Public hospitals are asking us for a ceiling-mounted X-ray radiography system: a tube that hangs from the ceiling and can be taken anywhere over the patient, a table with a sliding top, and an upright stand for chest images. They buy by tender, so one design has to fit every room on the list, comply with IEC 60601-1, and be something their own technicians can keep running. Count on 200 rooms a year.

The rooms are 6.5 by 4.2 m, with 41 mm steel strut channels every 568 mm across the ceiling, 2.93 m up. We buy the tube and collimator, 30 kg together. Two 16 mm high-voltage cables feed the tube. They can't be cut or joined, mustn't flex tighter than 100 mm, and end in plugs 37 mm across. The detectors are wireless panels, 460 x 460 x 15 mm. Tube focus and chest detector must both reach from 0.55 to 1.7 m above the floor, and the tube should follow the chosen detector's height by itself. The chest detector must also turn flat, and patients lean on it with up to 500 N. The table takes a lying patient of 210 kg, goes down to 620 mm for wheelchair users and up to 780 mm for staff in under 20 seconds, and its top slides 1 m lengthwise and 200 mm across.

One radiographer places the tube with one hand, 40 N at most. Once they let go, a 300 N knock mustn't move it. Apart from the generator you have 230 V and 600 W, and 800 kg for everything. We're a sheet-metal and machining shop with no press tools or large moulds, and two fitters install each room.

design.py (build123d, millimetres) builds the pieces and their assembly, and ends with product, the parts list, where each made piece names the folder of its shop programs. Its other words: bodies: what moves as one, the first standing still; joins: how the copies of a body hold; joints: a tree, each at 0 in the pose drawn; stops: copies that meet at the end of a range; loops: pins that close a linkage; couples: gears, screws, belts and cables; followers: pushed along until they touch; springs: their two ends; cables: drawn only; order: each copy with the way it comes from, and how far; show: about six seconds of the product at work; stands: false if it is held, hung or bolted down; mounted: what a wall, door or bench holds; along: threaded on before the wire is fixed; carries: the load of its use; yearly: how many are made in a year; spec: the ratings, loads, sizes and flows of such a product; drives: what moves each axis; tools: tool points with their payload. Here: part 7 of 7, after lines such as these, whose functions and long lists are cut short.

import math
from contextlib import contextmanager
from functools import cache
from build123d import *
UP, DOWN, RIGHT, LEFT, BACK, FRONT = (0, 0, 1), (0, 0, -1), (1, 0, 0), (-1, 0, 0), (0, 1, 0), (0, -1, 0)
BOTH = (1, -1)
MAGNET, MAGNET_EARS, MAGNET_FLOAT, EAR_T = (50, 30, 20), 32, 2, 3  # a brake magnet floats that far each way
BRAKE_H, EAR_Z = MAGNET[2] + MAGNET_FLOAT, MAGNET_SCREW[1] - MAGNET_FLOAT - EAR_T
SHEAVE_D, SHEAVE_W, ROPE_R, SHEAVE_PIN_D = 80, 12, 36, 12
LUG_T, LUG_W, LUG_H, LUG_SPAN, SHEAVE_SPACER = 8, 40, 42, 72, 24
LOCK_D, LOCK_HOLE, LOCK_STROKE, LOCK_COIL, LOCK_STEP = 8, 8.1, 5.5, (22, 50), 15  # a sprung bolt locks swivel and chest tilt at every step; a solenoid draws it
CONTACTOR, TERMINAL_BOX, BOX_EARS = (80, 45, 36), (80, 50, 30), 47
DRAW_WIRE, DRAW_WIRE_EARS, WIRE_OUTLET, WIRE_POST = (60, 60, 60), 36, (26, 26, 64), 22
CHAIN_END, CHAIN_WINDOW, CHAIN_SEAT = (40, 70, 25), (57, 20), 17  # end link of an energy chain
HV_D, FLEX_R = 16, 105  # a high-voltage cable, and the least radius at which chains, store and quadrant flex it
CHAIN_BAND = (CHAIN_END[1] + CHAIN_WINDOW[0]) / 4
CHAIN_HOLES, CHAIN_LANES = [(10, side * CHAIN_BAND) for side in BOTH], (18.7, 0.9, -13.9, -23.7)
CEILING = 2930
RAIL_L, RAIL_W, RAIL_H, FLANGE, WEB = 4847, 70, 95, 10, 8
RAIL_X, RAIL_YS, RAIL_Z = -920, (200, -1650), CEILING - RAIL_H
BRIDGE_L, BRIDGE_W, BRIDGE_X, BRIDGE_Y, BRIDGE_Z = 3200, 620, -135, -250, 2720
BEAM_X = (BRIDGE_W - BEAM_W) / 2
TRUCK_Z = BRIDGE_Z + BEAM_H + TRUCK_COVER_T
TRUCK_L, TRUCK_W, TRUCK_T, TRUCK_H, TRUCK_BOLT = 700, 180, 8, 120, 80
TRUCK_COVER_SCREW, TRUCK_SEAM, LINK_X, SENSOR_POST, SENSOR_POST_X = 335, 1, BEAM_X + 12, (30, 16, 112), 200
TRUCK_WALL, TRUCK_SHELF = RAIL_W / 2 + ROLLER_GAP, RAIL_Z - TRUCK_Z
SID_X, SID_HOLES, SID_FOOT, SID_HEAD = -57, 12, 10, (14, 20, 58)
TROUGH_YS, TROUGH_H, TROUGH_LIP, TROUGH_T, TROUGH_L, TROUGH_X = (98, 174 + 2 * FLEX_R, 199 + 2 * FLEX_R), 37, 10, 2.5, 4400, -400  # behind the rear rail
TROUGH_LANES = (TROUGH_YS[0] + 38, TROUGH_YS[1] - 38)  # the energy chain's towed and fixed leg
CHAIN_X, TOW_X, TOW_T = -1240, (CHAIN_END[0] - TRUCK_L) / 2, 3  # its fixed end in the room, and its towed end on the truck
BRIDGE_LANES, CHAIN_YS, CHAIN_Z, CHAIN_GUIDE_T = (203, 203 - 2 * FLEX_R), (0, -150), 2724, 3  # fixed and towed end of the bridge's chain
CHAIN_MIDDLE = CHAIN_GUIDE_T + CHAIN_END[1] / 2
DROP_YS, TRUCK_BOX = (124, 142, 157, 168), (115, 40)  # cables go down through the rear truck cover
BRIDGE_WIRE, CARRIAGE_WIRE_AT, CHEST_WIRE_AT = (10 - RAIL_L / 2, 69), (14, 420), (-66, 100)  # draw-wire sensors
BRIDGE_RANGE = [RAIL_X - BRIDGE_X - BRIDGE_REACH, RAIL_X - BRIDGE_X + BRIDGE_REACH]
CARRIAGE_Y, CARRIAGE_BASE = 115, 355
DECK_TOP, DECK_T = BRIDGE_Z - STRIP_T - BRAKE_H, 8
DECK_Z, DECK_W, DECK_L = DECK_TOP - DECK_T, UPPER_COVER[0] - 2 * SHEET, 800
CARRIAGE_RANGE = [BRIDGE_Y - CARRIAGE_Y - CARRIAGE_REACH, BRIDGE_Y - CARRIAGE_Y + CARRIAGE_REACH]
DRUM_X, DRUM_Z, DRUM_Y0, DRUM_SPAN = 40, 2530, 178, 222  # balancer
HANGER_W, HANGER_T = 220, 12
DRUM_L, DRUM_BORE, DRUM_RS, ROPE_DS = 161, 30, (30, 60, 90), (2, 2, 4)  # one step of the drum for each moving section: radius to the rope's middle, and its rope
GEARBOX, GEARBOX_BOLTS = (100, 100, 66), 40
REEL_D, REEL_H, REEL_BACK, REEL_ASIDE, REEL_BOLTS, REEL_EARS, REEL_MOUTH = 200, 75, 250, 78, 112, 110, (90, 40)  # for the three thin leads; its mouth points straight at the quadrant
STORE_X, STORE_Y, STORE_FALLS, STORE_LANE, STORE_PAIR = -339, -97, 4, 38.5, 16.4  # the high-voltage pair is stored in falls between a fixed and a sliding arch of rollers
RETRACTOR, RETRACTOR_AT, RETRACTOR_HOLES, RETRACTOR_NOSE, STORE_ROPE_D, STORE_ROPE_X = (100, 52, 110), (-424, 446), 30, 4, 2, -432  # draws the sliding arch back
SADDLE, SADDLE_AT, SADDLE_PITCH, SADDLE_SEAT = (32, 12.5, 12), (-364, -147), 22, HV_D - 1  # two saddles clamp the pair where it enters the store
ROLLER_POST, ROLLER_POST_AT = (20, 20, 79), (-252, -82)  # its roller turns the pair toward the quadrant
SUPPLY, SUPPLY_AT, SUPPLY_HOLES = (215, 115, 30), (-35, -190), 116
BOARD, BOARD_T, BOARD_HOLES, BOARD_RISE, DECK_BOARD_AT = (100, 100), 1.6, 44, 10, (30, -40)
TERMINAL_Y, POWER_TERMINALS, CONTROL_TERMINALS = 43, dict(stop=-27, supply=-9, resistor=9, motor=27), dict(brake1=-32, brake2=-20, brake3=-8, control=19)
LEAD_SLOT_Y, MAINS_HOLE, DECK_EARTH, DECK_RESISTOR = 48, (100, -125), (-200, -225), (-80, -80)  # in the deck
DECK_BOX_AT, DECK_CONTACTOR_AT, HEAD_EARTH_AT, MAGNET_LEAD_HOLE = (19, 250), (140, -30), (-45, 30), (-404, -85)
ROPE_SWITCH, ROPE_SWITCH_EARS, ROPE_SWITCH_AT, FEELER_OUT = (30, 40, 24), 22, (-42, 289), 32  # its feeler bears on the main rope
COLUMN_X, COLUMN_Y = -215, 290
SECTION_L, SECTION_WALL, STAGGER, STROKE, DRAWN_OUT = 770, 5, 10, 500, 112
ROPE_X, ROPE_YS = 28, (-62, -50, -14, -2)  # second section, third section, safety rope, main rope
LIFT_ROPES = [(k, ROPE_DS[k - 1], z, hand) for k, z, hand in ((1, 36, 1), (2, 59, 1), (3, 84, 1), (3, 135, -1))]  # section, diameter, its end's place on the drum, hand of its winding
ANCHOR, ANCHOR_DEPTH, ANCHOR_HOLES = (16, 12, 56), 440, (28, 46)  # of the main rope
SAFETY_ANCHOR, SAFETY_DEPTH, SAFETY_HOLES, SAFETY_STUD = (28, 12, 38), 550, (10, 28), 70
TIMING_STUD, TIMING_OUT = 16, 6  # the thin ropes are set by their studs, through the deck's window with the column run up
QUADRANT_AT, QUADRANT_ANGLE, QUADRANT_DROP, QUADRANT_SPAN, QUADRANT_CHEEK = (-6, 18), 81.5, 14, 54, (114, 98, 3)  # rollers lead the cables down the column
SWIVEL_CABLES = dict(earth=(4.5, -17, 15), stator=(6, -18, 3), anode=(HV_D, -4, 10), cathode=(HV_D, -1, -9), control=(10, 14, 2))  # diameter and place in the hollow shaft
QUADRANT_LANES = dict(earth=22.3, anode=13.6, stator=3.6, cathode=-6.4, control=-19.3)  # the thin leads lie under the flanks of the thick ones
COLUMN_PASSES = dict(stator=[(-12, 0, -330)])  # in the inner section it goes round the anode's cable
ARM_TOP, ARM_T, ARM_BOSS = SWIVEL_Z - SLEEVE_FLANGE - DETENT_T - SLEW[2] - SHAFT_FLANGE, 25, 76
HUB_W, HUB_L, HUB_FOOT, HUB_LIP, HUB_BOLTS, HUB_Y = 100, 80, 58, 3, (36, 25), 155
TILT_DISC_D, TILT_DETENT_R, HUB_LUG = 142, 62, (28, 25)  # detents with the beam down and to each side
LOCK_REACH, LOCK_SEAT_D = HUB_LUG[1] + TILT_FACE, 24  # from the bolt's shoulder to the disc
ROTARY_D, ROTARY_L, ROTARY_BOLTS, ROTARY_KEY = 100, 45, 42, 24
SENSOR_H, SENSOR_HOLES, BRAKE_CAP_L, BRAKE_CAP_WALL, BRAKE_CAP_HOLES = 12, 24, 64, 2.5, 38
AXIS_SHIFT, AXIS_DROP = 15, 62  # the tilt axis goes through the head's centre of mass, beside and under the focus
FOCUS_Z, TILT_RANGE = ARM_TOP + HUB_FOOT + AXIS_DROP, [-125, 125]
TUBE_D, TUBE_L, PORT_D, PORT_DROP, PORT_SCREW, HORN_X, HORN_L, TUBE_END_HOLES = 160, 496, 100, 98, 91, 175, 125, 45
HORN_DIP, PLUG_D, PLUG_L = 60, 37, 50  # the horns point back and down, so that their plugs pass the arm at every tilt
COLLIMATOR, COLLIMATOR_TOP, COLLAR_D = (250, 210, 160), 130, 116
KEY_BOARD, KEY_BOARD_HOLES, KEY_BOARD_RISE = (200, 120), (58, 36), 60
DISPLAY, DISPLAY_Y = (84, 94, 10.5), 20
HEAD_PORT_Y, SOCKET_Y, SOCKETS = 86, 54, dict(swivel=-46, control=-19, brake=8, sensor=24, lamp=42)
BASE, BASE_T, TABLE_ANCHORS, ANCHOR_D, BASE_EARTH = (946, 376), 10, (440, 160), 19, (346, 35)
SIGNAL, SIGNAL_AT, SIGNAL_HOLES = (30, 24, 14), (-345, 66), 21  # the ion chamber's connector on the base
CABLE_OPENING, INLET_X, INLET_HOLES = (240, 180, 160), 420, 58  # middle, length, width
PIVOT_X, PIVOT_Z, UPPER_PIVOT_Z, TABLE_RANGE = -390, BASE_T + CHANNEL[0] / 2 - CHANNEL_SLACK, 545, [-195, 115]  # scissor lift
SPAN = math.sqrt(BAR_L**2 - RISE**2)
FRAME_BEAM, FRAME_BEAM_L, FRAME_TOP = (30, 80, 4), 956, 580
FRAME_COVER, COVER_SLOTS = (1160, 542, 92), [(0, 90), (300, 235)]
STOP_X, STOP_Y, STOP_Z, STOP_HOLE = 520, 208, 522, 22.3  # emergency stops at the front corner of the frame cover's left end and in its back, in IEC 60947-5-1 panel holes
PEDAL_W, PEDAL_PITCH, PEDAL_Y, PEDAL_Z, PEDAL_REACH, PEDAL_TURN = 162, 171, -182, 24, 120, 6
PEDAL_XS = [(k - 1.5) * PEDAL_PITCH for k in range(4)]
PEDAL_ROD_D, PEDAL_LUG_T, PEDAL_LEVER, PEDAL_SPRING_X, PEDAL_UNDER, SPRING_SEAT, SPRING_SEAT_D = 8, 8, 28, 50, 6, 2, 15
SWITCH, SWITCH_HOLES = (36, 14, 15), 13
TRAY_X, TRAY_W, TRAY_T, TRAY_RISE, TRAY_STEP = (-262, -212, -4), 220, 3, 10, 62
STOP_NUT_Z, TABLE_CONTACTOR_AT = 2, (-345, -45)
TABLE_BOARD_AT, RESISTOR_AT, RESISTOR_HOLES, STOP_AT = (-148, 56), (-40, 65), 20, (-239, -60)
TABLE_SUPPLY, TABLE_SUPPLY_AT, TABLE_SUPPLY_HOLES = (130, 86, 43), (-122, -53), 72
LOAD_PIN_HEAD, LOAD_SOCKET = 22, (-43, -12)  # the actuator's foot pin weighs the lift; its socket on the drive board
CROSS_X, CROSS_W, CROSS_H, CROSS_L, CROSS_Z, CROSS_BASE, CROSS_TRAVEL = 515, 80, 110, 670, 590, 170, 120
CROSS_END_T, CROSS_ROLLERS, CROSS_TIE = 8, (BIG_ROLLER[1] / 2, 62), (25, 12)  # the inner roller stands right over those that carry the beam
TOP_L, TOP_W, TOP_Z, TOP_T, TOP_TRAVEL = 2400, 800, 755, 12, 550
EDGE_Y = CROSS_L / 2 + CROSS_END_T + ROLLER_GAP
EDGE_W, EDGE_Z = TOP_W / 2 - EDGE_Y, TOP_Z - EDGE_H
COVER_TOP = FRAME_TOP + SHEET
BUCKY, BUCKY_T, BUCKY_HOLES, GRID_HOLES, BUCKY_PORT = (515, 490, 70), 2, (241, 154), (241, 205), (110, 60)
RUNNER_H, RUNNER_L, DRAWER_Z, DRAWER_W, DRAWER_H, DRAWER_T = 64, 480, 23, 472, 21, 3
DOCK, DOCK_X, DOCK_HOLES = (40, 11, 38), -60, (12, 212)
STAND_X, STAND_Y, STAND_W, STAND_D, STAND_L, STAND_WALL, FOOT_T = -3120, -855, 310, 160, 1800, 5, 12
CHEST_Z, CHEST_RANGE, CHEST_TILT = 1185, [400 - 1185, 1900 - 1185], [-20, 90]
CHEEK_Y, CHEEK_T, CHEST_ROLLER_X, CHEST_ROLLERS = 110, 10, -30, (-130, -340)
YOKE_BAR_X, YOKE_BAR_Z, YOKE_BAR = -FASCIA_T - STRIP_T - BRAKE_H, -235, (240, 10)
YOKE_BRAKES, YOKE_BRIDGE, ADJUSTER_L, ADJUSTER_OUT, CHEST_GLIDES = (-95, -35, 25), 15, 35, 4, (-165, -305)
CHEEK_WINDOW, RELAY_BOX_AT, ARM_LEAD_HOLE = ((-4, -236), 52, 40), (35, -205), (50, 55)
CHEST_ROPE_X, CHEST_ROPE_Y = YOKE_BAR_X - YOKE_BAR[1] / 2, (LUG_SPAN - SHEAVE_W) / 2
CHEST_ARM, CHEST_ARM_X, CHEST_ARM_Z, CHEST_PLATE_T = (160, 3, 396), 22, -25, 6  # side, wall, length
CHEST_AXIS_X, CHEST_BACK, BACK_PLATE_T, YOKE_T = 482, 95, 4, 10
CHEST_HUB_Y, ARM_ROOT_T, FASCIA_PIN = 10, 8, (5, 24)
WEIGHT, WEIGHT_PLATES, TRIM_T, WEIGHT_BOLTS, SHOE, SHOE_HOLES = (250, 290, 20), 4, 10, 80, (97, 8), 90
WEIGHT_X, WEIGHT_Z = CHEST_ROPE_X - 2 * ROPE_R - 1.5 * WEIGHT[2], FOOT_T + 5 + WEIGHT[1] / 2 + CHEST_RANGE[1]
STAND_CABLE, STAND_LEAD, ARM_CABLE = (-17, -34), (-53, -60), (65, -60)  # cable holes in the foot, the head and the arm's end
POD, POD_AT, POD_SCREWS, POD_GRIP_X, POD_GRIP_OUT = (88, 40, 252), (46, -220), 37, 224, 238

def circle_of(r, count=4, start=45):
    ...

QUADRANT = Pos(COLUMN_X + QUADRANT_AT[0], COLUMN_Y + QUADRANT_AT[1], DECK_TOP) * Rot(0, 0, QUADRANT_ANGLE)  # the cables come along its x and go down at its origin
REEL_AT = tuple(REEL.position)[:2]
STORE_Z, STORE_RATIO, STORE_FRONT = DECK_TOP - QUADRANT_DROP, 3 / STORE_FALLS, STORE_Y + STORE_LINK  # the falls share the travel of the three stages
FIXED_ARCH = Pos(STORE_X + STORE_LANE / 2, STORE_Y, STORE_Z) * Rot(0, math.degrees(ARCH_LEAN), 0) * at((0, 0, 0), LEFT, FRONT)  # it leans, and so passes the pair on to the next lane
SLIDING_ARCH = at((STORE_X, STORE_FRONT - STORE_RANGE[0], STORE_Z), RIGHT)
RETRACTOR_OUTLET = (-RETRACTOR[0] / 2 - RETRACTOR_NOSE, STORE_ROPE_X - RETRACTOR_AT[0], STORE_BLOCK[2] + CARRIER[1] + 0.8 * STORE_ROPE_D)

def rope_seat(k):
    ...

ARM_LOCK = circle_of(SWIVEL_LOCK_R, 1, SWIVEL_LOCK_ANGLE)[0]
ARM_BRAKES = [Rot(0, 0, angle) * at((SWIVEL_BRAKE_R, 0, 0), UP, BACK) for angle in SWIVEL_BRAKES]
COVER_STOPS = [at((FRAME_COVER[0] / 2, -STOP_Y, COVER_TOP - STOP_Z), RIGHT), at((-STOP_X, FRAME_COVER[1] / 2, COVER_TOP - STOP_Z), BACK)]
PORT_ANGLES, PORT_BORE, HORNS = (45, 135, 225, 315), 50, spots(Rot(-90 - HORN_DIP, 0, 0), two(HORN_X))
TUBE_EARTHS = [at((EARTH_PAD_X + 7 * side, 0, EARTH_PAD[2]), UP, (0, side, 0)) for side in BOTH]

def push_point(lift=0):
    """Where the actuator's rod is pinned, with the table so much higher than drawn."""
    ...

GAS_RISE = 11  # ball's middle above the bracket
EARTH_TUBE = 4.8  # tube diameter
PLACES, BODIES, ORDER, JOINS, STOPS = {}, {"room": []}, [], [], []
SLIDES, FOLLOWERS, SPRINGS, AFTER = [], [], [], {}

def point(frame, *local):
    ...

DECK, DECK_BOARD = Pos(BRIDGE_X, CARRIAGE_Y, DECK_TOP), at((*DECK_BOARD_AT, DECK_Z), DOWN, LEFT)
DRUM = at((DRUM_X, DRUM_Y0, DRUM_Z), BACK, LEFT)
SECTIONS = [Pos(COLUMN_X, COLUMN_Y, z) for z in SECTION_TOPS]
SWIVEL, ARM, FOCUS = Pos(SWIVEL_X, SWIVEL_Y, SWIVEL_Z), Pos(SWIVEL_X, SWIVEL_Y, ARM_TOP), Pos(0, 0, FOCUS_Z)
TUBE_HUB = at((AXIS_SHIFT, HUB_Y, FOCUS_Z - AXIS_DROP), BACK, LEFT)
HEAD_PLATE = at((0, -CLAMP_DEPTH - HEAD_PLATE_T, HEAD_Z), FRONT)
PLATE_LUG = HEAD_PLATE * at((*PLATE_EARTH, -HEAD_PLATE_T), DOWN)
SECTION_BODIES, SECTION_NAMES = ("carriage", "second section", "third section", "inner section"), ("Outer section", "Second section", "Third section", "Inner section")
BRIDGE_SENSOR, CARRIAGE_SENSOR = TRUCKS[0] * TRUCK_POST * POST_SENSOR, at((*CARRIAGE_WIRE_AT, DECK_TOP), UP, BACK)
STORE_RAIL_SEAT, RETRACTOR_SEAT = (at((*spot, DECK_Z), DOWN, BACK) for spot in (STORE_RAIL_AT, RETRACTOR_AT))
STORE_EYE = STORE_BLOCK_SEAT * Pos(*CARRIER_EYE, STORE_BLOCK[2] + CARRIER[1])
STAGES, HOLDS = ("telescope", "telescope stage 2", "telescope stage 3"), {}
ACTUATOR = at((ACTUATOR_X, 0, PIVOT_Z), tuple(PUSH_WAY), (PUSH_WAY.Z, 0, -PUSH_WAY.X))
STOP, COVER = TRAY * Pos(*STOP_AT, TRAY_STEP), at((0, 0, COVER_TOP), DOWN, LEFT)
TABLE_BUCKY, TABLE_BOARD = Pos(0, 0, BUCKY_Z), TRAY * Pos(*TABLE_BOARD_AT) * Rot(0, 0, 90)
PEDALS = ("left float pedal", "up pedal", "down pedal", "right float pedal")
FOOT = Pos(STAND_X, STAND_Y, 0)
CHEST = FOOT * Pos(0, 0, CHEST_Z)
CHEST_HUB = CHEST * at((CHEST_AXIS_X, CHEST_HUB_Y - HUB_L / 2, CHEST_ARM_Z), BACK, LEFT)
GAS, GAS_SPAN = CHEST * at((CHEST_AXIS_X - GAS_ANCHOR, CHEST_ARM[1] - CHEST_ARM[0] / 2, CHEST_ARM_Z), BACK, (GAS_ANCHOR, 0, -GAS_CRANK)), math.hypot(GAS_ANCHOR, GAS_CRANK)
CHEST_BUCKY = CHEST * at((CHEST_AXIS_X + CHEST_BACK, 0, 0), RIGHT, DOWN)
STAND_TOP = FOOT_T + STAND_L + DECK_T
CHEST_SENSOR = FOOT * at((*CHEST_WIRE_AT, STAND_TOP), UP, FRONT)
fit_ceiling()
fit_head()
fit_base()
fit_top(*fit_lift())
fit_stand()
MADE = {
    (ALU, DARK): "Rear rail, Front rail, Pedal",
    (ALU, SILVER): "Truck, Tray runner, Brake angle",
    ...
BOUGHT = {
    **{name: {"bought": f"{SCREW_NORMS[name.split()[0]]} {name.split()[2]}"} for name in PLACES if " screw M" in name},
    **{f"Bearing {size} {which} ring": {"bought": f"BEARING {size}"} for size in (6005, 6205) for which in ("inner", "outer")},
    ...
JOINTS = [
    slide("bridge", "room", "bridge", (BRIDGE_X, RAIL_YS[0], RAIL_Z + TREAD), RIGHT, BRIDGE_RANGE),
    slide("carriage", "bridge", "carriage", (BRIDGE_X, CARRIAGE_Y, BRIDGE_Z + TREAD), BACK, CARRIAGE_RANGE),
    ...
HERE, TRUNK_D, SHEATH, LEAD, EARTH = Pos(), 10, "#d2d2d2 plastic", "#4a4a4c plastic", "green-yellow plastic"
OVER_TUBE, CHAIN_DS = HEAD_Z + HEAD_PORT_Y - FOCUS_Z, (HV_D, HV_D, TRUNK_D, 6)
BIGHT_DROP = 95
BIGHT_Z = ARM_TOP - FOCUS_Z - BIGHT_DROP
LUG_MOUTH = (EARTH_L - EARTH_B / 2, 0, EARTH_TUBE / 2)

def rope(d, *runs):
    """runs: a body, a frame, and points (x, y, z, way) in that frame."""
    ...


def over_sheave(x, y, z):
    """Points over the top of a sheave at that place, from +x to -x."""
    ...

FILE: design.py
def lift_rope(y, k, d, clamped, hand):
    """From its eye four turns on its step of the drum, then over a sheave and down to section k."""
    r, top = DRUM_RS[k - 1] + 0.2 * d, DECK_T + LUG_H
    sheave = Vector(DRUM_X - COLUMN_X - ROPE_X - ROPE_R, DECK_Z + top - DRUM_Z)
    leaves = math.atan2(sheave.Y, sheave.X) - math.acos((r + ROPE_R) / sheave.length)
    angles = [leaves + math.tau * (n / 6 - 4) for n in range(25)]
    turns = [(r * math.cos(a), r * math.sin(a), clamped + hand * (min(n, 4) + n * d / 6), (-math.sin(a), math.cos(a), 0)) for n, a in enumerate(angles)]
    lands = (sheave.X - ROPE_R * math.cos(leaves), sheave.Y - ROPE_R * math.sin(leaves), COLUMN_Y + y - DRUM_Y0, turns[-1][3])
    end = (ROPE_X, y, 18 - (SAFETY_DEPTH if hand > 0 else ANCHOR_DEPTH), DOWN) if k == 3 else (*point(rope_seat(k), 0, 0, TIMING_OUT + 9), DOWN)
    return rope(d, ("drum", DRUM, (6 * d, -r - 0.1 * d, clamped, RIGHT), *turns), ("carriage", DRUM, lands), ("carriage", SECTIONS[0], *over_sheave(ROPE_X + ROPE_R, y, top)[1:]), (SECTION_BODIES[k], SECTIONS[k], end))


def weight_rope(y):
    return rope(4, ("chest carriage", CHEST, (CHEST_ROPE_X, y, YOKE_BAR_Z + YOKE_BAR[0] / 2 + ADJUSTER_OUT + 18, UP)),
                ("room", FOOT, *over_sheave(CHEST_ROPE_X - ROPE_R, y, STAND_TOP + LUG_H)),
                ("counterweight", FOOT, (CHEST_ROPE_X - 2 * ROPE_R, y, WEIGHT_Z + WEIGHT[1] / 2 + 18, DOWN)))


def store_rope():
    return rope(STORE_ROPE_D, ("sliding arch", STORE_EYE, (6 * STORE_ROPE_D, 0, 0.8 * STORE_ROPE_D, RIGHT)), ("carriage", RETRACTOR_SEAT, (*RETRACTOR_OUTLET, RIGHT)))


def cable(d, *runs, finish=LEAD):
    """runs: a body, a frame, and corners (x, y, z) in that frame. A corner is rounded at over three diameters, or at a radius of its own."""
    corners = [(body, (frame * Pos(*p[:3])).position, sum(p[3:]) or 3.2 * d) for body, frame, *points in runs for p in points]
    legs = [(b[1] - a[1]).normalized() for a, b in zip(corners, corners[1:])]
    through = [(*corners[0][:2], legs[0])]
    for (body, corner, r), a, b in zip(corners[1:], legs, legs[1:]):
        reach = max(2, r * math.tan(math.radians(a.get_angle(b)) / 2))
        through += [(body, corner - a * reach, a), (body, corner + b * reach, b)]
    through.append((*corners[-1][:2], legs[-1]))
    return {"d": d, "finish": finish, "through": [[body, [round(v, 2) for v in spot], [round(v, 4) for v in way]] for body, spot, way in through]}


def terminal(body, board, name, out=24, shift=0):
    """The straight run into a terminal of a drive board."""
    side, x = (-1, POWER_TERMINALS[name]) if name in POWER_TERMINALS else (1, CONTROL_TERMINALS[name])
    return (body, board, *[(x + shift, side * (TERMINAL_Y + y), BOARD_RISE + BOARD_T + 4) for y in (out, 0)])


def earth_wire(body, lug, to_x, z):
    return cable(3, (body, HERE, (lug[0] + LUG_MOUTH[0], lug[1], z), (to_x, lug[1], z)), finish=EARTH)


def draw_wire(body, sensor, other, post):
    """From the rim of a sensor's pulley to that post."""
    start, end = Vector(*point(sensor, *WIRE_OUTLET)), Vector(*point(PLACES["Wire post"][post], 0, 0, WIRE_POST - 2))
    rim = (end - start).normalized() * 3.5
    return cable(1, (body, HERE, tuple(start + rim)), (other, HERE, tuple(end - rim)), finish="steel")


def ceiling_chain(lane, inside=0):
    """A line along the chain in the trough, from its fixed end to its towed one, and so far into each."""
    towed, fixed = (RAIL_YS[0] + y + side * lane for y, side in zip(TROUGH_LANES, (-1, 1)))
    r, z, reach = (fixed - towed) / 2, CEILING - TROUGH_H + TROUGH_T + CHAIN_END[2] / 2, inside - CHAIN_END[0] / 2
    apex, hung = BRIDGE_X + TOW_X - CHAIN_END[0] / 2 + BRIDGE_RANGE[0] / 2 - r, TRUCK_Z + TRUCK_H - CHAIN_END[2] / 2
    return [("room", HERE, (CHAIN_X + reach, fixed, z), (apex, fixed, z, r - 1), (apex, towed, z, r - 1)), ("bridge", HERE, (BRIDGE_X + TOW_X + reach, towed, hung))]


def bridge_chain(lane, inside=0):
    """The same for the chain between the bridge rails."""
    (fixed, towed), z = (BRIDGE_X + x for x in BRIDGE_LANES), CHAIN_Z + CHAIN_MIDDLE + lane
    r, reach = (fixed - towed) / 2, inside - CHAIN_END[0]
    apex = CHAIN_YS[1] - CHAIN_END[0] + CARRIAGE_RANGE[0] / 2 - r
    return [("bridge", HERE, (fixed, CHAIN_YS[0] + reach, z), (fixed, apex, z, r - 1), (towed, apex, z, r - 1)), ("carriage", HERE, (towed, CHAIN_YS[1] + reach, z))]


def on_reel(y, z):
    return REEL_AT[0] + math.sqrt(REEL_D**2 / 4 - (y - REEL_AT[1])**2), y, z


def through_deck(name, shift, z, back=0):
    """From so far behind the deck's slot down to a terminal."""
    x = DECK_BOARD_AT[0] - CONTROL_TERMINALS[name] - shift
    return [("carriage", HERE, (x, LEAD_SLOT_Y + back, z), (x, LEAD_SLOT_Y, z)), terminal("carriage", DECK_BOARD, name, LEAD_SLOT_Y - DECK_BOARD_AT[1] - TERMINAL_Y, shift)]


def through_store(side, z):
    """One of the high-voltage pair, from the chain's end at that height: at rest in an S to the saddle, then twice round both arches."""
    shelf, (x, y), top, r = BRIDGE_X + BRIDGE_LANES[1], SADDLE_AT, STORE_Z + FLEX_R, FLEX_R + 0.5
    seat, middle = x + side * SADDLE_PITCH / 2, (shelf + x + SADDLE_PITCH / 2) / 2
    first, second, level = (shelf - middle) / 2, (middle - seat) / 2, top if side > 0 else z
    rear, front = CHAIN_YS[1] + 4 + first, y - SADDLE[1] / 2 - second
    runs = [("carriage", HERE, (shelf, rear, z, first - 0.5), (middle, rear, level, first - 0.5), (middle, front, level, second - 0.5), (seat, front, top, second - 0.5), (seat, y + SADDLE[1], top, FLEX_R))]
    lanes = [(side * STORE_PAIR - hand * STORE_LANE) / 2 for hand in BOTH]
    runs.append(("sliding arch", SLIDING_ARCH, (-8, r, lanes[0], FLEX_R)))
    for lane in lanes:
        runs += [("sliding arch", SLIDING_ARCH, (r, r, lane, FLEX_R), (r, -r - 1, lane, FLEX_R)), ("carriage", FIXED_ARCH, (r, -r - 1, -lane, FLEX_R), (r, r, -lane, FLEX_R))]
    x, _, z = point(FIXED_ARCH, 0, r, -lanes[1])
    return [*runs, ("carriage", HERE, (x, ROLLER_POST_AT[1], z, FLEX_R))]

def down_column(name, low):
    """Over the quadrant, down the telescope and through the hollow swivel. The thin leads rise to it from the reel's mouth."""
    (d, *bore), lane = SWIVEL_CABLES[name], QUADRANT_LANES[name]
    r = FLEX_R - (HV_D - d) / 2
    mouth = [(REEL_MOUTH[0] - REEL_BACK, lane, REEL_H - 7)] if d < HV_D else []
    return [("carriage", QUADRANT, *mouth, (-FLEX_R - 16, lane, r - QUADRANT_DROP, FLEX_R if d == HV_D else 6 * d), (r - FLEX_R, lane, r - QUADRANT_DROP, r), (r - FLEX_R, lane, -QUADRANT_DROP - 12)),
            ("inner section", SECTIONS[3], *COLUMN_PASSES.get(name, ()), (*bore, 125 - SECTION_L)), ("arm", ARM, (*bore, low))]


def to_horn(side):
    """One of the high-voltage pair, from the quadrant by its bight under the arm to its plug."""
    name, bight = ("cathode", [(40, 345), (40, 215)]) if side > 0 else ("anode", [(COLUMN_X, 420)])
    return [*down_column(name, -BIGHT_DROP), ("arm", FOCUS, *[(*p, BIGHT_Z) for p in bight]), ("head", FOCUS, (-side * HORN_X, bight[-1][1], BIGHT_Z)),
            ("head", FOCUS * HORNS[side > 0], (0, 0, -BIGHT_Z / math.sin(math.radians(HORN_DIP))), (0, 0, HORN_L + PLUG_L))]


def into_head(name, x):
    """Over the tube, through the head plate, to a socket behind the key board."""
    return ("head", HEAD_PLATE, (x, HEAD_PORT_Y, -190), (x, HEAD_PORT_Y, 12), (SOCKETS[name], DISPLAY_Y + SOCKET_Y, 42), (SOCKETS[name], DISPLAY_Y + SOCKET_Y, KEY_BOARD_RISE - 2))


def supply_cables():
    """From the ceiling outlet through both energy chains to the carriage, and the high-voltage pair on to the tube. A chain is drawn as its two side bands"""
    rear, drop = Pos(0, RAIL_YS[0]), BRIDGE_X + BRIDGE_LANES[0]
    high, low, box_x, box_z = CEILING - 14, CEILING - TROUGH_H - 11, BRIDGE_X + TRUCK_BOX[0], TRUCK_Z + TRUCK_BOX[1]
    deck_box, box_y = DECK_BOX_AT[0] - TERMINAL_BOX[1] / 2, TRUCK_WALL + 12 + TERMINAL_BOX[2] / 2
    for chain in (ceiling_chain, bridge_chain):
        for side in BOTH:
            yield cable(5, *chain(side * CHAIN_BAND), finish="black plastic")
    for k, (d, lane, y) in enumerate(zip(CHAIN_DS, CHAIN_LANES, DROP_YS)):
        towed, z = TROUGH_LANES[0] - lane, CHAIN_Z + CHAIN_MIDDLE + lane
        start, down = ceiling_chain(lane, 80), [("bridge", rear, (drop, y, z)), *bridge_chain(lane, CHAIN_END[0] if d == HV_D else 62)]
        if d == HV_D:
            end = [*through_store(BOTH[k], z), *to_horn(BOTH[k])]
        else:
            far, x, level = DECK_BOX_AT[1] + 10 * (d - 8), deck_box - 5 * d, DECK_TOP + 22
            end = [("carriage", HERE, (x, -70, z), (x, 110, z), (x, far - 50, level), (x, far, level), (deck_box, far, level))]
        if k < 3:
            beside = (58, 75, 89)[k]
            yield cable(d, *start, ("bridge", rear, (6 * k - 375, towed, high), (6 * k - 285, beside, high), (-240, beside, high), (-170, beside, low), (-120 - 6 * k, beside, low), (-10 - 6 * k, y, low), (drop, y, low, 3.1 * d)),
                        *down, *end, finish=SHEATH)
        else:
            yield cable(d, *start, ("bridge", rear, (-370, towed, high), (-220, towed, high), (-100, box_y, high), (box_x, box_y, high), (box_x, box_y, box_z + TERMINAL_BOX[1] / 2)))
            yield cable(d, ("bridge", rear, (box_x, box_y + TERMINAL_BOX[2] / 2, box_z), (box_x, y, box_z), (drop, y, box_z)), *down, *end)


def bridge_cables():
    rear, front, left, gap = *RAIL_YS, BRIDGE_X - LINK_X, BRIDGE_X - TRUCK_L / 2 - 9
    magnet, low, link = BRIDGE_X - MAGNET[0] / 2, TRUCK_Z + 21, BRIDGE_Z + FLANGE + 3
    box_left, box_right = (BRIDGE_X + TRUCK_BOX[0] - side * TERMINAL_BOX[0] / 2 for side in BOTH)
    yield cable(4, ("bridge", HERE, (magnet, front - 10, low), (left, front, low), (left, front, link), (left, rear, link), (left, rear, low), (magnet, rear - 10, low)))
    yield cable(4, ("bridge", HERE, (magnet, rear + 9, low), (gap + 3, rear + 9, low), (gap + 3, rear + 60, low), (box_left, rear + 60, low)))
    yield cable(4, ("bridge", HERE, (BRIDGE_X - SID_HEAD[0] / 2, rear + SID_X, RAIL_Z + 24), (gap - 3, rear + SID_X, RAIL_Z + 24), (gap - 3, rear + SID_X, low), (gap - 3, rear + 68, low), (box_left, rear + 68, low)))
    (x, y, z), end = point(BRIDGE_SENSOR, -DRAW_WIRE[0] / 2, -20, DRAW_WIRE[2] / 2), 2 * BRIDGE_X - gap
    yield cable(4, ("bridge", HERE, (x, y, z), (x, y, low), (end, y, low), (end, rear + 64, low), (box_right, rear + 64, low)))
    yield draw_wire("bridge", BRIDGE_SENSOR, "room", 0)


def carriage_cables():
    under, over, motor_y, brake_y = DECK_Z - BOARD_RISE - BOARD_T - 4, DECK_TOP + 17, DRUM_Y0 - HANGER_T - GEARBOX[2] / 2, DRUM_Y0 + DRUM_SPAN + HANGER_T
    (box_x, box_y), (coil_x, coil_y), row = DECK_BOX_AT, DECK_CONTACTOR_AT, DECK_BOARD_AT[1] - TERMINAL_Y
    right, front = box_x + TERMINAL_BOX[1] / 2, box_y - TERMINAL_BOX[0] / 2
    for d, x, y in ((TRUNK_D, box_x - 17, 100), (6, box_x - 5, 80)):
        yield cable(d, ("carriage", HERE, (x, front, over), (x, y, over), on_reel(y, over)), finish=SHEATH)
    (x, y), z = HEAD_EARTH_AT, DECK_TOP + LUG_MOUTH[2]
    yield cable(4.5, ("carriage", HERE, (x - LUG_MOUTH[0], y, z), on_reel(y, z)), finish=EARTH)
    (x, y), z = ROPE_SWITCH_AT, DECK_Z - 6
    yield cable(4, ("carriage", HERE, (x + ROPE_SWITCH[1] / 2, y, z), (0, y, z), (0, 355, z), (176, 355, z), (176, 35, z), (coil_x + 10, 35, z), (coil_x + 10, coil_y + CONTACTOR[0] / 2, z)))
    for d, x, name in ((6, box_x + 7, "control"), (4, box_x + 19, "brake2")):
        yield cable(d, ("carriage", HERE, (x, front, over), (x, 120, over)), *through_deck(name, 0, over, 35))
    reach, (x, y) = BEAM_X - MAGNET[1] / 2, MAGNET_LEAD_HOLE
    yield cable(4, ("carriage", HERE, (BRIDGE_X + reach, CARRIAGE_Y, over - 9)), *through_deck("brake1", -2.5, over - 9, CARRIAGE_Y - LEAD_SLOT_Y))
    yield cable(4, ("carriage", HERE, (x, CARRIAGE_Y - MAGNET[0] / 2, over - 3), (x, y, over - 3), (x, y, under), (-250, y, under), (-250, 150, under)),
                terminal("carriage", DECK_BOARD, "brake1", 150 - DECK_BOARD_AT[1] - TERMINAL_Y, 2.5))
    x, y = MAINS_HOLE[0] - 3, MAINS_HOLE[1] - 2
    yield cable(6, ("carriage", HERE, (right, box_y, over), (x, box_y, over), (x, y, over), (x, y, under - 6), (x, SUPPLY_AT[1] + 20, under - 6), (SUPPLY_AT[0] + SUPPLY[0] / 2, SUPPLY_AT[1] + 20, under - 6)))
    yield earth_wire("carriage", DECK_EARTH, SUPPLY_AT[0] - SUPPLY[0] / 2, DECK_Z - EARTH_TUBE / 2)
    x, y = MAINS_HOLE[0] + 4, MAINS_HOLE[1] + 3
    yield cable(4, ("carriage", HERE, (right, box_y + 12, over), (x, box_y + 12, over), (x, y, over), (x, y, under - 10), (coil_x, y, under - 10), (coil_x, coil_y - CONTACTOR[0] / 2, under - 10)))
    yield cable(6, ("carriage", HERE, (coil_x - CONTACTOR[1] / 2, row + 23, under), (coil_x - 44, row + 23, under), (coil_x - 44, row - 21, under)), terminal("carriage", DECK_BOARD, "stop", 21))
    x, y = DECK_RESISTOR
    yield cable(4, ("carriage", HERE, (x + 25, y, under + 4), (x + 36, y, under + 4), (x + 58, row - 19, under - 11)), terminal("carriage", DECK_BOARD, "resistor", 19))
    yield cable(6, terminal("carriage", DECK_BOARD, "supply", DECK_BOARD_AT[1] - TERMINAL_Y - SUPPLY_AT[1] - SUPPLY[1] / 2))
    yield cable(6, ("carriage", HERE, (DRUM_X - 190, motor_y, DRUM_Z), (DRUM_X - 220, motor_y, DRUM_Z), (DRUM_X - 220, motor_y, under), (DRUM_X - 220, row - 30, under)),
                terminal("carriage", DECK_BOARD, "motor", 30))
    for name, shift, y, r, x in (("brake3", 0, brake_y + 22, ROTARY_D / 2, 160), ("control", 10, brake_y + ROTARY_L + 7, 19, 168)):
        yield cable(4, ("carriage", HERE, (DRUM_X, y, DRUM_Z + r), (DRUM_X, y, under), (x, y, under), (x, x - 10, under - (x - 160))), terminal("carriage", DECK_BOARD, name, x - 15, shift))
    x, y = CARRIAGE_WIRE_AT
    yield cable(4, ("carriage", HERE, (x, y - DRAW_WIRE[0] / 2, over), (x, front + TERMINAL_BOX[0], over)))
    yield draw_wire("carriage", CARRIAGE_SENSOR, "bridge", 1)


def head_cables():
    """The cables of the tube lie in bights under the arm, which give the tilt its slack."""
    low = BIGHT_Z
    x = HORN_X + 45
    yield cable(6, *down_column("stator", -BIGHT_DROP), ("arm", FOCUS, (COLUMN_X - 18, 435, low, 60)), ("head", FOCUS, (x, 435, low, 60), (x, 135, low, 60), (x, 135, 0), (x, TUBE_D / 2, 0)), finish=SHEATH)
    yield cable(TRUNK_D, *down_column("control", -72), ("arm", FOCUS, (-55, 335, low + 23), (-55, 335, OVER_TUBE)), into_head("control", -10), finish=SHEATH)
    d, (feed, bond) = SWIVEL_CABLES["earth"][0], (FOCUS * seat for seat in TUBE_EARTHS)
    yield cable(d, *down_column("earth", -80), ("arm", FOCUS, (COLUMN_X - 17, 380, low + 15), (-75, 380, low + 15), (-75, 380, OVER_TUBE)), ("head", feed, (90, 0, LUG_MOUTH[2]), LUG_MOUTH), finish=EARTH)
    yield cable(d, ("head", bond, LUG_MOUTH, (35, 0, LUG_MOUTH[2])), ("head", PLATE_LUG, (41, 0, LUG_MOUTH[2]), LUG_MOUTH), finish=EARTH)
    first, second = (ARM * seat for seat in ARM_BRAKES)
    side, z, (x, y), foot = -MAGNET[1] / 2, 15, ARM_LOCK, BRAKE_H - LOCK_REACH - LOCK_COIL[1] + 10
    yield cable(4, ("arm", ARM, (x + LOCK_COIL[0] / 2, y, foot), (130, y, foot), (130, y, z)), ("arm", first, (20, -52, z), (20, side, z)), finish=SHEATH)
    yield cable(4, ("arm", second, (0, side, z), (0, -60, z)), ("arm", first, (-10, -60, z), (-10, side, z)), finish=SHEATH)
    yield cable(4, ("arm", first, (10, side, z), (10, -60, z), (10, -60, FOCUS_Z + OVER_TUBE - ARM_TOP)), into_head("swivel", -22), finish=SHEATH)
    for name, x, r, z in (("brake", 2, 24, ROTARY_L), ("sensor", 9, 14, ROTARY_L + SENSOR_H)):
        behind = HUB_L + BRAKE_CAP_L + r + 2
        yield cable(4, ("arm", TUBE_HUB, (0, -r, HUB_L + z), (0, -r, behind), (AXIS_SHIFT - x, OVER_TUBE + AXIS_DROP, behind)), into_head(name, x), finish=SHEATH)
    yield cable(6, ("collimator", FOCUS, (70, COLLIMATOR[1] / 2, -190), (70, 140, -190)), ("head", FOCUS, (130, 112, -190), (130, 112, OVER_TUBE)), into_head("lamp", 20), finish=SHEATH)


def loop_x(k):
    return 6 * k - 437


def lift_loop(k, y, z=38):
    """From the table's frame down, with a bight for the lift's stroke, and forward to y."""
    x = loop_x(k)
    return [("table frame", HERE, (x, 90, 470)), ("middle shroud", HERE, (x, -130, 285, 90)), ("room", HERE, (x, 90, 100), (x, 90, z), (x, y, z))]


def to_table_board(k, name, shift=0):
    return [*lift_loop(k, TABLE_BOARD_AT[1] + CONTROL_TERMINALS[name] + shift), terminal("room", TABLE_BOARD, name, 60, shift)]


def base_cables():
    inlet, level = INLET_X - 28, BASE_T + TRAY_RISE + TRAY_T + BOARD_RISE + BOARD_T + 4
    supply, contactor = TABLE_SUPPLY_AT[0] + TABLE_SUPPLY[0] / 2, TABLE_CONTACTOR_AT[0] + CONTACTOR[1] / 2
    yield cable(8, ("room", HERE, (322, 0, 0), (322, 0, 28), (inlet, 0, 28)))
    (x, y), z = SIGNAL_AT, BASE_T + 5
    yield cable(6, ("room", HERE, (CABLE_OPENING[0] - 30, y, 0), (CABLE_OPENING[0] - 60, y, z), (120, y + 26, z), (x + 40, y + 26, z), (x + SIGNAL[1] / 2, y + 8, z)))
    yield cable(4, ("actuator", ACTUATOR, (0, 86, 48), (0, 114, 48)), ("room", HERE, (-30, 114, z + 6), (x, 114, z + 6), (x, y + SIGNAL[0] / 2, z + 6)))
    yield earth_wire("room", BASE_EARTH, inlet, BASE_T + EARTH_TUBE / 2)
    yield cable(6, ("room", HERE, (inlet, -35, 20), (365, -35, 20), (335, -94, 14), (60, -94, 14), (10, -88, 40), (supply, -88, 40)))
    x, y, z = point(TABLE_BOARD, *LOAD_SOCKET, BOARD_RISE + BOARD_T + 2)
    yield cable(4, ("actuator", ACTUATOR, (0, -15 - LOAD_PIN_HEAD, 0), (0, -70, 0)), ("room", HERE, (-25, -70, PIVOT_Z), (-25, -70, 76), (x, -70, 76), (x, y, 76), (x, y, z)))
    yield cable(6, ("room", HERE, (supply, -30, level), (supply + 22, -30, level)), terminal("room", TABLE_BOARD, "supply", 70))
    yield cable(5, ("room", HERE, (RESISTOR_AT[0] - 25, RESISTOR_AT[1], level - 4)), terminal("room", TABLE_BOARD, "resistor", 14))
    yield cable(4, ("room", HERE, (STOP_AT[0] - 10, STOP_AT[1], 42), (contactor, STOP_AT[1], 34)))
    yield cable(5, ("room", HERE, (contactor, -12, 36), (-285, -12, 36), (-255, -2, 44), (-83, -2, 44)), terminal("room", TABLE_BOARD, "stop", 22, 2.5))
    yield cable(6, ("actuator", ACTUATOR, (0, 86, 65), (0, 111, 65)), ("room", HERE, (-30, 111, 50)), terminal("room", TABLE_BOARD, "motor", 35))
    for k, x in enumerate(PEDAL_XS):
        y, z, lane = PEDAL_Y - PEDAL_LEVER, BASE_T + 2 + 3.2 * k, 6 * k - 9
        yield cable(3, ("room", HERE, (x - SWITCH[0] / 2, y, z), (x - 40, y, z), (x - 70, y + 11, z), (-362, y + 11, z), (-362, -160, z), (-300, -160, z),
                        (-300, TABLE_BOARD_AT[1] + CONTROL_TERMINALS["control"] + lane, z)), terminal("room", TABLE_BOARD, "control", 50, lane))


def table_cables():
    under, tie, end = FRAME_TOP - 6, CROSS_L / 2 + CROSS_END_T + CROSS_TIE[1] / 2, FRAME_BEAM_L / 2 + 5
    for k, (seat, side, y) in enumerate(zip(COVER_STOPS, (-1, 1), (90, -10))):
        hole, z, lane = (side * STOP_X, side * STOP_Y), under - 5, TABLE_CONTACTOR_AT[1] + 10 * k
        across = [(side * end, y, z), (loop_x(k), y, z), (loop_x(k), 90, z)][:2 + k]
        yield cable(4, ("table frame", COVER * seat, (0, 0, -47)), ("table frame", HERE, (*hole, STOP_Z), (*hole, z), (side * end, hole[1], z), *across), *lift_loop(k, lane),
                    ("room", HERE, (TABLE_CONTACTOR_AT[0] - CONTACTOR[1] / 2, lane, 38)))
    magnet, rim_y, rim_z = CROSS_X + CROSS_W / 2, EDGE_Y + EDGE_W / 2, EDGE_Z - 10
    for k, side in ((2, -1), (3, 1)):
        yield cable(4, ("table frame", HERE, (side * (magnet - MAGNET[1] / 2), 0, under), (loop_x(k), 0, under), (loop_x(k), 90, under)), *to_table_board(k, "brake1", 2.5 * side))
    inner, lying = magnet - MAGNET[0] / 2, CROSS_Z + CROSS_TIE[0] + 2.5
    half = [(inner, rim_y + 9, rim_z), (inner - 30, rim_y + 9, rim_z), (inner - 30, tie + 3, lying)]
    yield cable(4, ("cross frame", HERE, *half, *[(-x, y, z) for x, y, z in reversed(half)]))
    (_, near), (slot, far), below = *COVER_SLOTS, FRAME_TOP - FRAME_BEAM[1] - 7
    yield cable(4, ("cross frame", HERE, (-inner, rim_y - 9, rim_z), (40 - inner, rim_y - 9, rim_z), (40 - inner, tie - 3, lying), (100, tie - 3, lying), (150, tie - 25, lying)),
                ("table frame", HERE, (260, far, COVER_TOP + 3), (20 - slot, far, COVER_TOP + 3), (-20 - slot, far, under - 4), (-408, 208, under - 4), (-408, 208, below), (loop_x(4), 116, below)),
                *to_table_board(4, "brake2"))
    starts = [[*lead, (*lead[-1][:2], -24), (230 + 6 * n, lead[-1][1], -24)] for n, lead in enumerate(housing_leads())] + [[(0, MAGNET[1] / 2, -16), (0, 48, -16), (242, 48, -24)]]
    for n, start in enumerate(starts):
        k, y, lane = 7 - n, near + 6 * (n - 1), (SIGNAL_AT[1] - 3 - 7 * n, BASE_T + SIGNAL[2] / 2)
        down = to_table_board(k, "brake3") if n == 2 else [*lift_loop(k, *lane), ("room", HERE, (SIGNAL_AT[0] - SIGNAL[1] / 2, *lane))]
        yield cable(4, ("table detector", TABLE_BUCKY, *start), ("table frame", HERE, (230 + 6 * n, y + 10, COVER_TOP + 4), (20, y, COVER_TOP + 4), (-20, y, under), (loop_x(k), y, under)), *down)


def housing_leads():
    """From the ion chamber, and from the charging dock, behind the tray to the port in the housing's floor."""
    x, y = BUCKY_PORT
    return [[(x + 3, 231, BUCKY_T + RUNNER_H), (x + 3, 239, 52), (x + 3, 239, 16), (x + 3, y + 3, 16)], [(DOCK_X + DOCK[0] / 2, 236, 16), (x - 3, 236, 16), (x - 3, y - 3, 16)]]


def stand_cables():
    (foot_x, y), (hole_x, hole_y), box = STAND_CABLE, ARM_LEAD_HOLE, CHEEK_Y - TERMINAL_BOX[2]
    falls, rises = 44 - CHEEK_Y, 5 - CHEEK_Y
    for d, riser, top, x, z in ((6, (foot_x + 6, y + 4), 1060, -30, CHEEK_WINDOW[0][1] + 12), (5, (foot_x + 8, y - 2), 1050, -23, CHEEK_WINDOW[0][1] - 4)):
        yield cable(d, ("room", FOOT, (*riser, 0), (*riser, top), (x, falls, top)),
                    ("chest carriage", CHEST, (x, falls, -685), (x, rises, -685), (x, rises, z), (x / 2 + 13, -CHEEK_Y - 7, z), (26, rises, z), (26, box, z)))
    x, side = YOKE_BAR_X + 15, MAGNET[1] / 2
    for low, high in zip(YOKE_BRAKES, YOKE_BRAKES[1:]):
        yield cable(4, ("chest carriage", CHEST * Pos(x, 0, YOKE_BAR_Z), (0, 0, low + side), (0, 0, high - side)))
    yield cable(4, ("chest carriage", CHEST * Pos(0, 0, YOKE_BAR_Z), (x, MAGNET[0] / 2, YOKE_BRAKES[2] - 11), (x, 50, YOKE_BRAKES[2] - 11), (x, 80, 0), (x, CHEEK_Y - 1, 0), (-4, CHEEK_Y + 9, 0), (RELAY_BOX_AT[0] - TERMINAL_BOX[1] / 2, CHEEK_Y - 5, 0)))
    keypad = [(POD_AT[0], POD_AT[1] - POD[1] / 2, -POD[2] / 2 - BACK_PLATE_T), (*POD_AT, -POD[2] / 2 - BACK_PLATE_T), (*POD_AT, 16), (BUCKY_PORT[0] + 3, BUCKY_PORT[1] - 3, 16)]
    outside = HUB_L + BRAKE_CAP_L + 18
    ends = [("chest carriage", CHEST_HUB, (0, -r, outside + out), (0, -r, HUB_L + ROTARY_L + out)) for r, out in ((24, 0), (14, SENSOR_H))]
    foot = HUB_LUG[1] + LOCK_COIL[1]
    yield cable(4, ("chest carriage", CHEST_HUB, (0, TILT_DETENT_R, foot), (0, TILT_DETENT_R, outside), (6, -22, outside), (6, -22, HUB_L + ROTARY_L)), finish=SHEATH)
    for lead, out in zip([*housing_leads(), keypad], (35, 41, 47)):
        ends.append(("chest detector", CHEST_BUCKY, (lead[-1][0], CHEST_HUB_Y + 183 - out, -out), (*lead[-1][:2], -out), *lead[::-1]))
    for (a, b), end in zip(circle_of(3.9, 5, 144), ends):
        y, z, start = ARM_CABLE[0] + b, CHEST_ARM_Z + ARM_CABLE[1] - a, RELAY_BOX_AT[1] + 20 + b
        yield cable(4, ("chest carriage", CHEST, (hole_x + a, box, start), (hole_x + a, hole_y + b, start), (hole_x + a, hole_y + b, z), (380, y, z), (445 - b, y, z), (445 - b, CHEST_HUB_Y + 125 + b, z)), end, finish=SHEATH)
    (x, y), z = CHEST_WIRE_AT, STAND_TOP + 20
    yield cable(4, ("room", FOOT, (x - DRAW_WIRE[1] / 2, y, z), (-135, y, z), (-135, STAND_LEAD[1], z), (*STAND_LEAD, z), (*STAND_LEAD, 28), (foot_x - 1, STAND_CABLE[1] - 2, 28), (foot_x - 1, STAND_CABLE[1] - 2, 0)))
    yield draw_wire("room", CHEST_SENSOR * Pos(5, 0), "chest carriage", 2)


ROPES = [lift_rope(y, *winding) for y, winding in zip(ROPE_YS, LIFT_ROPES)] + [weight_rope(side * CHEST_ROPE_Y) for side in BOTH] + [store_rope()]
CABLES = [*supply_cables(), *bridge_cables(), *carriage_cables(), *head_cables(), *base_cables(), *table_cables(), *stand_cables()]

product = {
    "name": "Ceiling-mounted X-ray radiography system",
    "yearly": 200,
    "pieces": {**{name: {"folder": name.lower().replace(" ", "_"), "material": material, "finish": finish} for (material, finish), names in MADE.items() for name in names.split(", ")}, **BOUGHT},
    "bodies": BODIES,
    "joins": JOINS,  # all screws, studs and rollers go in with medium threadlocker
    "joints": JOINTS,
    "stops": STOPS,
    "loops": [
        {"between": ["room", "inner scissor"], "type": "slot", "at": [PIVOT_X + SPAN, 0, PIVOT_Z], "axis": FRONT, "along": RIGHT},
        {"between": ["table frame", "outer scissor"], "type": "slot", "at": [PIVOT_X + SPAN, 0, UPPER_PIVOT_Z], "axis": FRONT, "along": RIGHT},
        {"between": ["actuator rod", "inner scissor"], "at": push_point(), "axis": FRONT},
        {"between": ["gas rod", "chest detector"], "at": point(GAS, GAS_SPAN, 0, GAS_RISE), "axis": BACK},
    ],
    "couples": [
        {"follows": "drum", "drive": "telescope", "ratio": -math.degrees(1 / DRUM_RS[0]), "cable": True},
        *[{"follows": STAGES[k], "drive": "drum", "ratio": -math.radians(DRUM_RS[k] - DRUM_RS[k - 1]), "cable": True} for k in (1, 2)],
        {"follows": "cable store", "drive": STAGES[2], "ratio": STORE_RATIO, "cable": True},
        {"follows": "counterweight", "drive": "chest height", "ratio": 1, "cable": True},
    ],
    "followers": FOLLOWERS + [{"joint": name + " switch", "between": [f"Pedal switch plunger-{k}", f"Pedal-{k}"], "toward": -1} for k, name in enumerate(PEDALS, 1)],
    "springs": SPRINGS,
    "drives": [  # the balancer carries the telescope's 54 N m, and the gear motor only moves it; all other axes are moved by hand
        {"joint": "telescope", "by": ["Gear motor-1", "Gear motor output-1"], "rated": 60000 / DRUM_RS[0], "peak": 85000 / DRUM_RS[0], "speed": 23.5, "brake": True},  # 70 mm/s at the tube
        {"joint": "table lift", "by": ["Actuator-1", "Actuator rod-1"], "rated": 8000, "peak": 10000, "speed": 14, "brake": True},  # 20 mm/s at the top
    ],
    "tools": [{"on": "Collimator-1", "at": [0, 0, FOCUS_Z - COLLIMATOR_TOP - COLLIMATOR[2]], "payload_kg": 3}, {"on": "Top panel-1", "at": [0, 0, TOP_Z], "payload_kg": 210}],

    # Rails. The generator's cabinet and the room's stop button are left out; their cables end at the ceiling outlet and at the two floor openings.
    #   +75 kV and -75 kV, 50 kW: generator, two unbroken 16 mm cables by both energy chains, cable store and column to the plugs in the tube's horns
    #   protective earth, 6 mm2: core of the trunk to the deck; from a screw of its own there a 4.5 mm wire by the reel's two earth rings and the column to the tube's housing, and on to the head plate with its handle
    #   230 V 10 A: ceiling outlet (fuses), 10 mm trunk to the deck's terminal box, 6 mm lead to the power supply, earth wire from there to the deck
    #   anode stator: the generator's starter, cores in the trunk, 6 mm lead from the terminal box through the reel
    #   24 V 14.6 A: power supply, 6 mm lead to the carriage's drive board (15 A fuse), 6 mm lead and 10 mm control cable on to the key board;
    #     the deck's contactor breaks it before all relays (6 mm lead, 0.1 m), the clutch opens and all brakes close; the controller puts the lamp out while the motor runs, so 10.2 A is the most
    #   5 V 0.5 A: regulator on the key board, for its controller, the display and the suspension's four potentiometers
    #   230 V 10 A: floor duct, 8 mm cord to the mains inlet (switch, fuses), 6 mm lead to the table's power supply, earth wire to the base plate
    #   24 V 13.4 A, regulated: table's power supply, 6 mm lead to its drive board (11.4 A at most); the base's contactor breaks it before all relays (5 mm lead); a full stroke takes 16 s
    #   24 V 4 A: generator, floor duct, 6 mm cables to the table's signal connector and up the chest stand to its relay box
    #   stop loop, 24 V 0.2 A: from the generator through the room's button, the table's three and the slack-rope switch (4 mm leads) in series, to the coils of both contactors (cores of the 6 mm signal cables);
    #     so a slack or broken main rope stops both motors, and no brake can be freed until it is taut again
    # Loads and inputs.
    #   gear motor 4.2 A (6 A peak, to which Q1 limits its start), with its clutch of 0.5 A on the same two cores, and table actuator 8 A (10 A peak): relays K1 and K2 of their drive boards, 6 mm leads;
    #     the relays (16 A) only choose the way and switch without current; Q1, in series, starts softly and breaks first, and either stops the motor alone; a welded contact locks the drive out; a resistor brakes it
    #   load pin under the actuator: J9 of the table's board, 4 mm lead; if the load falls by 250 N (200 N at the top) on the way down, or on the way up rises by 250 N above its lowest value, Q1 stops the lift; the down pedal acts on its second tap
    #   carriage magnets 0.5 A: K3; bridge magnets 0.5 A: K4, by way of both terminal boxes; drum brake 1 A: K5; 4 mm leads; the keys on the head work these relays through the control cable
    #   tilt brake 1 A: Q1 of the key board; swivel magnets and lock 0.85 A: Q3; 4 mm leads and a key each; collimator lamp 4.2 A: Q2, 6 mm lead
    #   tilt sensor, drum sensor, draw-wire sensors of bridge and carriage, distance switch: inputs of the key board, 4 mm leads, all but the first by way of the control cable; if the drum stands still, the key board stops the gear motor
    #   the actuator's potentiometer, the stand's draw-wire and tilt sensors: the generator, 4 mm leads; it passes the chosen detector's height on to the key board, which lets the tube follow
    #   crosswise, lengthwise and detector magnets of the table, 1.25 A: K3, K4 and K5, 4 mm leads; four pedal switches: control terminal, 3 mm leads; either float pedal pulls all three relays
    #   three height magnets 0.75 A and tilt brake with lock 1.35 A of the chest stand: its relay box, worked by the keypad; 4 mm leads
    #   ion chambers: the generator's exposure control, screened 4 mm leads, and a 5 mm cable of its own down the stand; charging docks of the flat panels, 1 A each: 4 mm leads
    # Each cable holds all cores of its circuit, out and back. Their plugs, and the ties at each end of a moving loop, are not drawn
    "cables": ROPES + CABLES,
    "order": ORDER,
    "show": [
        {"move": {"swivel lock": LOCK_STROKE, "chest tilt lock": LOCK_STROKE}, "seconds": 0.2},
        {"move": {"table lift": -90, "down pedal": PEDAL_TURN, "top lengthwise": 400, "top crosswise": -80, "table detector": 150, "telescope": -60, "collimator": 30, "chest tilt": 90}, "seconds": 1.5},
        {"move": {"table lift": 0, "down pedal": 0, "top lengthwise": 0, "top crosswise": 0, "table detector": 0, "collimator": 0, "swivel": 60, "bridge": -400, "carriage": STAND_Y, "chest tilt": 0}, "seconds": 1.5},
        {"move": {"swivel": 0, "bridge": -1440, "tube tilt": 90, "telescope": -300, "chest height": FOCUS_Z - 900 - CHEST_Z}, "seconds": 1.5},
        {"move": {"swivel lock": 0, "chest tilt lock": 0, "telescope": -50, "chest height": FOCUS_Z - 150 - CHEST_Z, "bridge": -660}, "seconds": 1.2},
        {"move": {"bridge": 0, "carriage": 0, "tube tilt": 0, "telescope": 0, "chest height": 0}, "seconds": 1.3},
    ],
    "carries": [{"on": ["Top panel-1"], "newtons": 2060}],
    "stands": False,
    "mounted": ["Rear rail-1", "Front rail-1", "Ceiling outlet-1", "Cable trough-1", "Base plate-1", "Stand foot-1"],
    "spec": {"grams": 700000, "volts": 230, "watts": 600},
}
